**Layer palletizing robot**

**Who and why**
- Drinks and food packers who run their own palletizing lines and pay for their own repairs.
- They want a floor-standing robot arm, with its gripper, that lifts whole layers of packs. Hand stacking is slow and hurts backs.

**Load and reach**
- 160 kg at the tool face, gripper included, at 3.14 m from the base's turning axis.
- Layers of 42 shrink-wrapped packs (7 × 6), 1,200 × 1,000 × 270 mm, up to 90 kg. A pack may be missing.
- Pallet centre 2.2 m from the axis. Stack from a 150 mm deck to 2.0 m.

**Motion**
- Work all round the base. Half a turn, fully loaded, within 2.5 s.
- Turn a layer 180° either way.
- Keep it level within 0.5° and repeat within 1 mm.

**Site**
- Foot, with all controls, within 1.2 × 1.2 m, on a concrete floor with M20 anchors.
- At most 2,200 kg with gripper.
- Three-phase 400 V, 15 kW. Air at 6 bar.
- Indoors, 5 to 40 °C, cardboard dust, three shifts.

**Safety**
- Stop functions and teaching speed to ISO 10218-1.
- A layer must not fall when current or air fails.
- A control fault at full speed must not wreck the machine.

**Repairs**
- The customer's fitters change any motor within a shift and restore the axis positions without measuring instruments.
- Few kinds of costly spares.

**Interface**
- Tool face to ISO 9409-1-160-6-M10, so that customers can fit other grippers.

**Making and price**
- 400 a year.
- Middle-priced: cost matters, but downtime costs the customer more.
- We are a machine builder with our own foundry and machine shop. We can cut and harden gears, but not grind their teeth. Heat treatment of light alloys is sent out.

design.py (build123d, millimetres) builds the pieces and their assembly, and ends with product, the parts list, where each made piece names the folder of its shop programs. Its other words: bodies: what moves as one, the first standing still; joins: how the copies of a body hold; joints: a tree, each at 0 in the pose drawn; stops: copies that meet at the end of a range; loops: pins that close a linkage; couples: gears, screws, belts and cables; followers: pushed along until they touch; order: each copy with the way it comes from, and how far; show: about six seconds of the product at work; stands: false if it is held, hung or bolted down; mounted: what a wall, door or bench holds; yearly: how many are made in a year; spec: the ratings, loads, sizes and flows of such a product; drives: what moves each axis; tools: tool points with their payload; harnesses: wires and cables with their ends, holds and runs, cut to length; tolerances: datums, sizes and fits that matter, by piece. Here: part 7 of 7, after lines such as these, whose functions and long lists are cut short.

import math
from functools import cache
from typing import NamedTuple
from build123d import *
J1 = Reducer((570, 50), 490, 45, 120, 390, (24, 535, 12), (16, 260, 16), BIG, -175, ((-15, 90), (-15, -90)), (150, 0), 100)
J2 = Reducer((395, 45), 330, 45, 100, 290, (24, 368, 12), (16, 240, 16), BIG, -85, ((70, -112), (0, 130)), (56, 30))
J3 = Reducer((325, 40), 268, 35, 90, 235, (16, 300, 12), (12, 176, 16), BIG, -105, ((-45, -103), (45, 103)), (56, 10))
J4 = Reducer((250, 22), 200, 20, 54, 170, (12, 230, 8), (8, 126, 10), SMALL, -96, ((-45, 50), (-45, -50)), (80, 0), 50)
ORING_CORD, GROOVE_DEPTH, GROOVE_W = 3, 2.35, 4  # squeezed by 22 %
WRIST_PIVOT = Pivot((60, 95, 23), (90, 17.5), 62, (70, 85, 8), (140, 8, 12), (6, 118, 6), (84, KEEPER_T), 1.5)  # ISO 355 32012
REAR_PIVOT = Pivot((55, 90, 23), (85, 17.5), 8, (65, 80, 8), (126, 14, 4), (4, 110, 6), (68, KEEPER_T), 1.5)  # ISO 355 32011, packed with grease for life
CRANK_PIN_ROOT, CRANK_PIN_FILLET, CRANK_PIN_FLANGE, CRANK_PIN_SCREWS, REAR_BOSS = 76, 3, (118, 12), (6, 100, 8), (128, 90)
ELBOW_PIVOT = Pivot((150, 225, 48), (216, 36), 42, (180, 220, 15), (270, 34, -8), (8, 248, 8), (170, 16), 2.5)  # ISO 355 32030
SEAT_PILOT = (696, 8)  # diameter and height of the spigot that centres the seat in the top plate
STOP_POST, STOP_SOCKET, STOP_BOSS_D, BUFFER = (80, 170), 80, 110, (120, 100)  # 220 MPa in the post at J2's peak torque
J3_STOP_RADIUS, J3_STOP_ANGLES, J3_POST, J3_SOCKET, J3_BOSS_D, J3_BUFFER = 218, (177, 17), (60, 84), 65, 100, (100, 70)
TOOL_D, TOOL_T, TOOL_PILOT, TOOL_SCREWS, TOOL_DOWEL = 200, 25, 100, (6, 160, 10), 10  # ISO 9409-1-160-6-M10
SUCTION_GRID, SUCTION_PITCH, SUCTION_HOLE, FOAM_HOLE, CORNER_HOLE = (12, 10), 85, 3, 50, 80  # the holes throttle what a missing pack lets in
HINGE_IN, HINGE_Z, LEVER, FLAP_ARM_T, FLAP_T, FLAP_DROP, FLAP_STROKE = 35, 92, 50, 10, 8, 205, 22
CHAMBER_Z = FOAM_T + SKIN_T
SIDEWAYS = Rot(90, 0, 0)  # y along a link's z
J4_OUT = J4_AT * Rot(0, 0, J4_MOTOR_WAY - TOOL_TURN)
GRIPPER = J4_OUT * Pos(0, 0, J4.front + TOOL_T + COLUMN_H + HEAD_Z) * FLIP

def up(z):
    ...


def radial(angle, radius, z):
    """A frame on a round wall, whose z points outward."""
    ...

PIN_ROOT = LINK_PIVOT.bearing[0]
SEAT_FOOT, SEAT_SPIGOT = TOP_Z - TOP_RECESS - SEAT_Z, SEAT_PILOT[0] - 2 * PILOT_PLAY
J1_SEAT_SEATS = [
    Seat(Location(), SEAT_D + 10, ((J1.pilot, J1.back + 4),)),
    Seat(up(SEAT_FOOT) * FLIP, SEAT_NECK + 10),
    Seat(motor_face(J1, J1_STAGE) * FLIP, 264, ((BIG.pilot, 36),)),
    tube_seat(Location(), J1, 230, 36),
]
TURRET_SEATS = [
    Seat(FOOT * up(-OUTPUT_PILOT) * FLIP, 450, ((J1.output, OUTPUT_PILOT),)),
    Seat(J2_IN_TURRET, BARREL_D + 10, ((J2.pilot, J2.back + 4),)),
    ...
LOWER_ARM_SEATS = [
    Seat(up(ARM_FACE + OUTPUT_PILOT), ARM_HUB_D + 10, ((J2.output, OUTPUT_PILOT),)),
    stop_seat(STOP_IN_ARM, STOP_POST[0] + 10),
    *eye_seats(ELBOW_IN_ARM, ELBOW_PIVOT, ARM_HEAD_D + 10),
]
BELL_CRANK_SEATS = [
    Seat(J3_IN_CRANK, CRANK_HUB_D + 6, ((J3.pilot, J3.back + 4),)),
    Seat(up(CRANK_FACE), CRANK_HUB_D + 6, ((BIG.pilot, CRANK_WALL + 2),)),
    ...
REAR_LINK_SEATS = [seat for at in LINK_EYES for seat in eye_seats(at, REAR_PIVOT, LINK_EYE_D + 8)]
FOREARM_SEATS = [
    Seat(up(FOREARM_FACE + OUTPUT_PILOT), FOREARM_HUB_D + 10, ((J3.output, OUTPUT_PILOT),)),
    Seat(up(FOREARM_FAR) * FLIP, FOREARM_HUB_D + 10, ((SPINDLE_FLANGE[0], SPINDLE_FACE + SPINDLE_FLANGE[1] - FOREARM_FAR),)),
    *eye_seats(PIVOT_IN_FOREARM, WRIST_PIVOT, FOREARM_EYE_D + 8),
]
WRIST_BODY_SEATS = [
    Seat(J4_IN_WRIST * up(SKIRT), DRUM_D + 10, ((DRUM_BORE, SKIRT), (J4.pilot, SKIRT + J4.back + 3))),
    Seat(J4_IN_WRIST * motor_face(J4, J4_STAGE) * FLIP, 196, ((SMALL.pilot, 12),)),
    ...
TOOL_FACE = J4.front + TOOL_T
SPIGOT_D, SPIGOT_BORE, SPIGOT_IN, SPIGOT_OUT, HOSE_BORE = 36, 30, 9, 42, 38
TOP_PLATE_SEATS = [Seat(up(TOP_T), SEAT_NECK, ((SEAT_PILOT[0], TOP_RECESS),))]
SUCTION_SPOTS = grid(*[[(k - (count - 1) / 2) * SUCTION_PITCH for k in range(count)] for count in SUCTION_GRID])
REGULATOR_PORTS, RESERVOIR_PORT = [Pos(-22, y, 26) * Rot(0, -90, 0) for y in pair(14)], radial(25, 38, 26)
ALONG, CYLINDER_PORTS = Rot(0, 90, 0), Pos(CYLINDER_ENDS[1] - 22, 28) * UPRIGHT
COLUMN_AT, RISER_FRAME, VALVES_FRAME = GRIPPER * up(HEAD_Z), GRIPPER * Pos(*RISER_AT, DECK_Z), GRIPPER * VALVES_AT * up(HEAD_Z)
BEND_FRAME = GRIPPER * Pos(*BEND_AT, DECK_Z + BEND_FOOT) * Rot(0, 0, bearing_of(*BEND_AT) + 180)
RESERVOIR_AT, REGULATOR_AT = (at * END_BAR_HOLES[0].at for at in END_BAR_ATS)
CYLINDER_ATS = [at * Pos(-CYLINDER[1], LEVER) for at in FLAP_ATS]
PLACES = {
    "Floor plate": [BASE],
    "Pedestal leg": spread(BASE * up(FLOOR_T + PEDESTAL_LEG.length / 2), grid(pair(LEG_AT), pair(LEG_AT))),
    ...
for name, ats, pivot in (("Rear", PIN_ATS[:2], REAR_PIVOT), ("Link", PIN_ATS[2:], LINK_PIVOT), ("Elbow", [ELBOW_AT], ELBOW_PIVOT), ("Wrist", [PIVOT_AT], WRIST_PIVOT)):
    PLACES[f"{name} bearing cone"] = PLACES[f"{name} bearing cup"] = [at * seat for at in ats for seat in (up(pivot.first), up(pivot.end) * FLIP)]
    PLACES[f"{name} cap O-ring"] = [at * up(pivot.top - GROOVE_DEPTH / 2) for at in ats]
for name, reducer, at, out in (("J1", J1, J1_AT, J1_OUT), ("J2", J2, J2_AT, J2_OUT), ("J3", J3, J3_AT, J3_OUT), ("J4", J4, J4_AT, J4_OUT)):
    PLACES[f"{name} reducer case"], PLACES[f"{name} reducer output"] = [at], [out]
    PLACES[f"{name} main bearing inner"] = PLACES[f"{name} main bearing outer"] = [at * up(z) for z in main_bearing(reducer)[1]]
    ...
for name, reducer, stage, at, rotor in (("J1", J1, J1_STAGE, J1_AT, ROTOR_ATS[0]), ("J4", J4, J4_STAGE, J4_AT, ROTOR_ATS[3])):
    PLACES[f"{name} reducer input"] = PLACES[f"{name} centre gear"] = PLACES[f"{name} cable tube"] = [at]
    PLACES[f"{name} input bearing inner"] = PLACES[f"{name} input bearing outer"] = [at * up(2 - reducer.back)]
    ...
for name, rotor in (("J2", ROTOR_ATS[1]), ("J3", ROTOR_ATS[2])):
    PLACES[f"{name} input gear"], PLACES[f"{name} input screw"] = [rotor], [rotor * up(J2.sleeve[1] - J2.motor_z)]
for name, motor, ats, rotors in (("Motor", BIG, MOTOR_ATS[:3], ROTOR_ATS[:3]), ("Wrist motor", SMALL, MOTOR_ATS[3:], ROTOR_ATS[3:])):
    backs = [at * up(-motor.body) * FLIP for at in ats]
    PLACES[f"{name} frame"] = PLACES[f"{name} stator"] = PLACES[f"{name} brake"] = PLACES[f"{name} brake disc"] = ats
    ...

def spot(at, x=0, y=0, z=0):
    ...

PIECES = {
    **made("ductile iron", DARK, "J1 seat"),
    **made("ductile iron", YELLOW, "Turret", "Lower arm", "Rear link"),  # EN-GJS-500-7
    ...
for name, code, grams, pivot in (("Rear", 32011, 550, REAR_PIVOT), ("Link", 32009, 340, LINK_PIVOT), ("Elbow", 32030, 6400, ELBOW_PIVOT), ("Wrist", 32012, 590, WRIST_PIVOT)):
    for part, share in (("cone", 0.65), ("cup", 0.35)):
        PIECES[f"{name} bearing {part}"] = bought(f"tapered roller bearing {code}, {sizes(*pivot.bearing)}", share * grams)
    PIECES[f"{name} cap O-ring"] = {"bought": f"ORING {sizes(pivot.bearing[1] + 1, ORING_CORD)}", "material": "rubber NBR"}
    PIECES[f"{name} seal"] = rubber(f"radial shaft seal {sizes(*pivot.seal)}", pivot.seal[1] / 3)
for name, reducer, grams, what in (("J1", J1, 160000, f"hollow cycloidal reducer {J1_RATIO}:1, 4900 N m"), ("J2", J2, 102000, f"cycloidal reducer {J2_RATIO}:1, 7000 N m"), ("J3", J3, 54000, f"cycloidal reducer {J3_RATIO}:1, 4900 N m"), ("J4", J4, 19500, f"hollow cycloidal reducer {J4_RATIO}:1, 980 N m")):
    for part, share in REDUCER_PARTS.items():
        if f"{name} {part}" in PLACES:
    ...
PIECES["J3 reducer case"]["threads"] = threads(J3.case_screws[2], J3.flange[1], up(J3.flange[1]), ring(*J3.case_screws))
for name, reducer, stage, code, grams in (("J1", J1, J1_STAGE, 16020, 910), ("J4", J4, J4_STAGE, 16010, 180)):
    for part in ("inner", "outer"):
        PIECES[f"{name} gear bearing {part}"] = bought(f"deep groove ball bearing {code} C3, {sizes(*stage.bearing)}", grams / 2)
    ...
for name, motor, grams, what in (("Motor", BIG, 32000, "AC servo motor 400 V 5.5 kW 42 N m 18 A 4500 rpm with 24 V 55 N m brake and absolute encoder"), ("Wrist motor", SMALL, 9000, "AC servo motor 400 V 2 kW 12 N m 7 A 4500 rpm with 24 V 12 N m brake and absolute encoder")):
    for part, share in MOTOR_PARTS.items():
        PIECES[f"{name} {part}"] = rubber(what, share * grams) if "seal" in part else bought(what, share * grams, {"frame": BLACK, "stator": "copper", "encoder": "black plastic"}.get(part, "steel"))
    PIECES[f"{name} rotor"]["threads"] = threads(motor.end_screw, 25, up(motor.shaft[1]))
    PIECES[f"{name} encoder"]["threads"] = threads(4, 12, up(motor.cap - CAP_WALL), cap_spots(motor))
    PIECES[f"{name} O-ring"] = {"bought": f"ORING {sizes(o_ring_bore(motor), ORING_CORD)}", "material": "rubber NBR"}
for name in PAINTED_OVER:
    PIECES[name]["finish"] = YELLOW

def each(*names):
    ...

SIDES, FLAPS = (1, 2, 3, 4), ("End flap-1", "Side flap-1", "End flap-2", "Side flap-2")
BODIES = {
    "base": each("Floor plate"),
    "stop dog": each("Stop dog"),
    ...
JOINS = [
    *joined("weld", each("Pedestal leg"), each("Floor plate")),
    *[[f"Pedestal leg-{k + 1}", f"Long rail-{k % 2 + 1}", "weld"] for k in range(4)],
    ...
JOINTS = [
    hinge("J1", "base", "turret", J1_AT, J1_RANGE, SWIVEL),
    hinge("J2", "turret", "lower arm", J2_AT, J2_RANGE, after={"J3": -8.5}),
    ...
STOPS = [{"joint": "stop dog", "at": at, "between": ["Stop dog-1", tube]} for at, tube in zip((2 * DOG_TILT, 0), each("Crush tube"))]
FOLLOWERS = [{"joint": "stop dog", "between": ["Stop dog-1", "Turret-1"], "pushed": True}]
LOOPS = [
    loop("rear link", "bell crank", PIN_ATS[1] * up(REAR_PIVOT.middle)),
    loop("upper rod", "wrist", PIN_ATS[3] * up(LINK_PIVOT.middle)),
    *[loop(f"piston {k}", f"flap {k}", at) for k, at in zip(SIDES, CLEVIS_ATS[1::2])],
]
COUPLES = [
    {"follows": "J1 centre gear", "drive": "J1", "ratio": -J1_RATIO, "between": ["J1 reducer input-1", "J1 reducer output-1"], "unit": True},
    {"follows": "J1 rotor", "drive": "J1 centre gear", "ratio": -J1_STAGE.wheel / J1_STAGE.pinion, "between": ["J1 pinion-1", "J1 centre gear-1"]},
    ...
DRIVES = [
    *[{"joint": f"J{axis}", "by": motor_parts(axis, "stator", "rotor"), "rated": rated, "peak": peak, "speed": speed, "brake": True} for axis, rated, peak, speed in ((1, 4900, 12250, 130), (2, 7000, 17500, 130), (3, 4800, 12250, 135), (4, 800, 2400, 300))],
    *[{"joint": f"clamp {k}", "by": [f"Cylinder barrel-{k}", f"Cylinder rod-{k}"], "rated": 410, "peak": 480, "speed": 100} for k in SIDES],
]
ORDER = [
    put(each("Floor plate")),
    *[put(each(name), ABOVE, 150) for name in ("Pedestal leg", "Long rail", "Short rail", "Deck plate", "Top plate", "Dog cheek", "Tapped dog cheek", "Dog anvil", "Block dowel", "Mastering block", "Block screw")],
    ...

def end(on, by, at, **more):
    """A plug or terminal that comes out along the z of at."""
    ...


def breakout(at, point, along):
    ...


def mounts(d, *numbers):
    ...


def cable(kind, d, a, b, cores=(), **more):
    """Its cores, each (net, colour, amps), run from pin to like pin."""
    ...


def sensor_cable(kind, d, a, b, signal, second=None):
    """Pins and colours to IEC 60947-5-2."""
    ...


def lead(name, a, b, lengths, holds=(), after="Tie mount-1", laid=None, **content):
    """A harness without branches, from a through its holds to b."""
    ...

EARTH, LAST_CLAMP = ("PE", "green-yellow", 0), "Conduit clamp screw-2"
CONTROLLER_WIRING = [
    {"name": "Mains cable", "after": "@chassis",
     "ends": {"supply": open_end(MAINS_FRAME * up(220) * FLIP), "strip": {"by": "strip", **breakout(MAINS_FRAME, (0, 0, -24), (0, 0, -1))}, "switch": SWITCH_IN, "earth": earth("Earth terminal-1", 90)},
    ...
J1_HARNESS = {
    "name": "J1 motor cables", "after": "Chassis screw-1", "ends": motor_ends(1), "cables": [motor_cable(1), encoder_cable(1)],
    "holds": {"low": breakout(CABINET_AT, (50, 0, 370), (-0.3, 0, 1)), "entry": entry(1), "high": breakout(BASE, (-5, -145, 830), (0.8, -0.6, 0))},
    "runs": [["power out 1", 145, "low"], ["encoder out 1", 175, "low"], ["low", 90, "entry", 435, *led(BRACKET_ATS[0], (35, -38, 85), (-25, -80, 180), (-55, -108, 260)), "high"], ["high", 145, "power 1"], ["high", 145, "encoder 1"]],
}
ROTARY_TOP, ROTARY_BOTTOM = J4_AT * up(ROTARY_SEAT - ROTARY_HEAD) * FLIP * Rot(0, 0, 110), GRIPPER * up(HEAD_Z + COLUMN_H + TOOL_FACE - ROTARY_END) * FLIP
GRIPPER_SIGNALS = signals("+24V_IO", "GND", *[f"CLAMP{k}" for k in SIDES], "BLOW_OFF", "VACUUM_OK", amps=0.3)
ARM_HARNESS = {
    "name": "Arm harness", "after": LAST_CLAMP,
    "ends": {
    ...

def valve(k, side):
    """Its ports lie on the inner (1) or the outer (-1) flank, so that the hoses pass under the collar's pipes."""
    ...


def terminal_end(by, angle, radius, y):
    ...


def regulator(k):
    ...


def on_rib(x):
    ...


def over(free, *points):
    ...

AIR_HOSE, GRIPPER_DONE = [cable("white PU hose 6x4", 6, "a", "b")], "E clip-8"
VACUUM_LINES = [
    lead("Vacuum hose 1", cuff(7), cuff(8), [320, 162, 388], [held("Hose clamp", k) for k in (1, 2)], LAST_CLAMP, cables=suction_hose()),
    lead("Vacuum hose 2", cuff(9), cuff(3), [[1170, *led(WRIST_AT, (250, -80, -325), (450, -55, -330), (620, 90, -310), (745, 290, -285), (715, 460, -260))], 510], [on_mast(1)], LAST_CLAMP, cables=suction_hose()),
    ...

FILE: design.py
GRIPPER_LINES = [
    {"name": "Gripper harness", "after": LAST_CLAMP,
     "ends": {"rotor": end("Rotary joint rotor-1", "mould", ROTARY_BOTTOM * Pos(0, -8)), "terminal": terminal_end("M12 8", 0, 102, 18),
              "rotor air": end("Rotary joint rotor-1", "fitting", ROTARY_BOTTOM * Pos(0, 8), after="Rod cap-2"), "regulator": regulator(1)},
     "holds": {"fork": breakout(COLUMN_AT, (0, 0, 70), (0, 0, -1)), "deck": mounts(13, 9)[0]},
     "runs": [["rotor", 97, "fork"], ["rotor air", 97, "fork"], {"via": ["fork", *over(355, (20, -8, 130), (150, -45, 105)), "deck"], "cover": "spiral"},
              ["deck", *over(285, (245, -150, 110), (255, -225, 170)), "terminal"], ["deck", *over(435, (255, -150, 100), (290, -235, 115), (410, -245, 190)), "regulator"]],
     "cables": [cable("8x0.25 robot cable", 6.3, "rotor", "terminal", GRIPPER_SIGNALS), cable("black PU hose 6x4", 6, "rotor air", "regulator")]},
    lead("Terminal hose", regulator(0), terminal_end("fitting", 0, 102, -16), [378], after=GRIPPER_DONE, cables=AIR_HOSE),
    lead("Reservoir hose", terminal_end("fitting", 180, 100.5, 16), end("Air reservoir-1", "fitting", RESERVOIR_AT * RESERVOIR_PORT), [over(462, (-165, -258, 187), (-400, -205, 200))], after=GRIPPER_DONE, cables=AIR_HOSE),
    *[lead(f"Cylinder hoses {k}", valve(n, 1), end(f"Cylinder barrel-{k}", "fitting", CYLINDER_ATS[k - 1] * CYLINDER_PORTS, pitch=18), lengths, ties, GRIPPER_DONE, cables=2 * AIR_HOSE) for k, n, lengths, ties in (
        (1, 6, [118, 136, 152, over(225, (478, -70, 222))], [*mounts(12, 13), on_rib(270), on_rib(420)]),
        (2, 3, [over(256, (-100, -150, 189)), 182, over(350, (-45, 335, 228))], mounts(12, 10, 11)),
        (3, 2, [158, over(418, (-420, -28, 230))], mounts(12, 12)),
        (4, 4, [over(285, (16, -205, 225), (12, -260, 250), (4, -350, 240))], []))],
    *[lead(f"Release hose {k}", valve(n, side), end(f"Release valve-{k}", "fitting", PLACES["Release valve"][k - 1] * radial(angle, 22, 31)), lengths, ties, GRIPPER_DONE, cables=AIR_HOSE) for k, n, side, angle, lengths, ties in (
        (1, 5, 1, 180, [over(404, (148, -60, 188)), 390], mounts(6, 14)),
        (2, 1, -1, 0, [over(460, (-110, -378, 200), (-220, -375, 205))], []))],
    lead("Vacuum sensor cable", end("Valve terminal-1", "M8 4", VALVES_FRAME * Pos(62, -34, 22) * SIDEWAYS), end("Vacuum switch-1", "M12 4", PLACES["Vacuum switch"][0] * up(68)), [over(575, (20, -420, 195), (-200, -420, 205), (-340, -395, 240))],
         after=GRIPPER_DONE, cables=[sensor_cable("3x0.25 cable", 4.3, "a", "b", "VACUUM_OK")]),
]
HARNESSES = [*CONTROLLER_WIRING, J1_HARNESS, ARM_HARNESS, *VACUUM_LINES, *GRIPPER_LINES]


# ================================================================ product
REGISTERS = {size: "H8" if size > 250 else "H7" for reducer in (J1, J2, J3, J4) for size in (reducer.pilot, reducer.output, reducer.motor.pilot, reducer.tube + 2)}
FITS = {**REGISTERS, **dict.fromkeys((PIN_ROOT, CRANK_PIN_ROOT, STOP_POST[0], J3_POST[0], WRIST_PIVOT.seal[0]), "H7"), **{pivot.housing: "JS7" for pivot in (REAR_PIVOT, ELBOW_PIVOT, WRIST_PIVOT)}, SEAT_PILOT[0]: "H8"}
BORED_SEATS = {"Top plate": TOP_PLATE_SEATS, "J1 seat": J1_SEAT_SEATS, "Turret": TURRET_SEATS, "Lower arm": LOWER_ARM_SEATS, "Bell crank": BELL_CRANK_SEATS, "Rear link": REAR_LINK_SEATS, "Forearm": FOREARM_SEATS, "Wrist body": WRIST_BODY_SEATS}
TOLERANCES = {name: {"features": [{"at": spot(seat.at, z=min(5, depth / 2) - depth), "d": d, "size": FITS[d]} for seat in seats for d, depth in seat.bores if d in FITS and depth > GROOVE_DEPTH]} for name, seats in BORED_SEATS.items()}
TOLERANCES["J1 seat"]["features"].append({"at": [SEAT_SPIGOT / 2, 0, SEAT_FOOT + SEAT_PILOT[1] / 2], "size": "h8"})


def clamps(stroke):
    return {f"clamp {k}": stroke for k in SIDES}


product = {
    "name": "Four-axis palletizing robot with vacuum layer gripper",
    "yearly": 400,
    "pieces": PIECES,
    "bodies": BODIES,
    "joins": JOINS,
    "joints": JOINTS,
    "stops": STOPS,
    "followers": FOLLOWERS,
    "loops": LOOPS,
    "couples": COUPLES,
    "drives": DRIVES,
    "tools": [{"on": "Tool flange-1", "at": spot(J4_OUT, z=TOOL_FACE), "payload_kg": 160}],
    "order": ORDER,
    "harnesses": HARNESSES,
    "tolerances": TOLERANCES,
    "show": [
        {"move": {"J1": -80, "J2": 12, "J3": -12, "J4": 125}, "seconds": 1.4},
        {"move": {"J2": 52, "J3": -62}, "seconds": 1.2},
        {"move": clamps(-FLAP_STROKE), "seconds": 0.5},
        {"move": clamps(0), "seconds": 0.5},
        {"move": {"J2": -24, "J3": 8}, "seconds": 1.4},
        {"move": {"J1": 0, "J2": 0, "J3": 0, "J4": 0}, "seconds": 1.4},
    ],
    "stands": False,
    "mounted": each("Floor plate"),
    "spec": {"grams": 1785000, "volts": 400, "watts": 15000, "mates": [["Tool flange-1", f"PCD {TOOL_SCREWS[1]}"]],
             "flows": [{"of": "air", "bar": 0.6, "in": spot(GRIPPER, *SUCTION_SPOTS[0], CHAMBER_Z + 2), "out": spot(BEND_FRAME, z=SPIGOT_OUT - 4), "bore": SUCTION_HOLE}]},
}
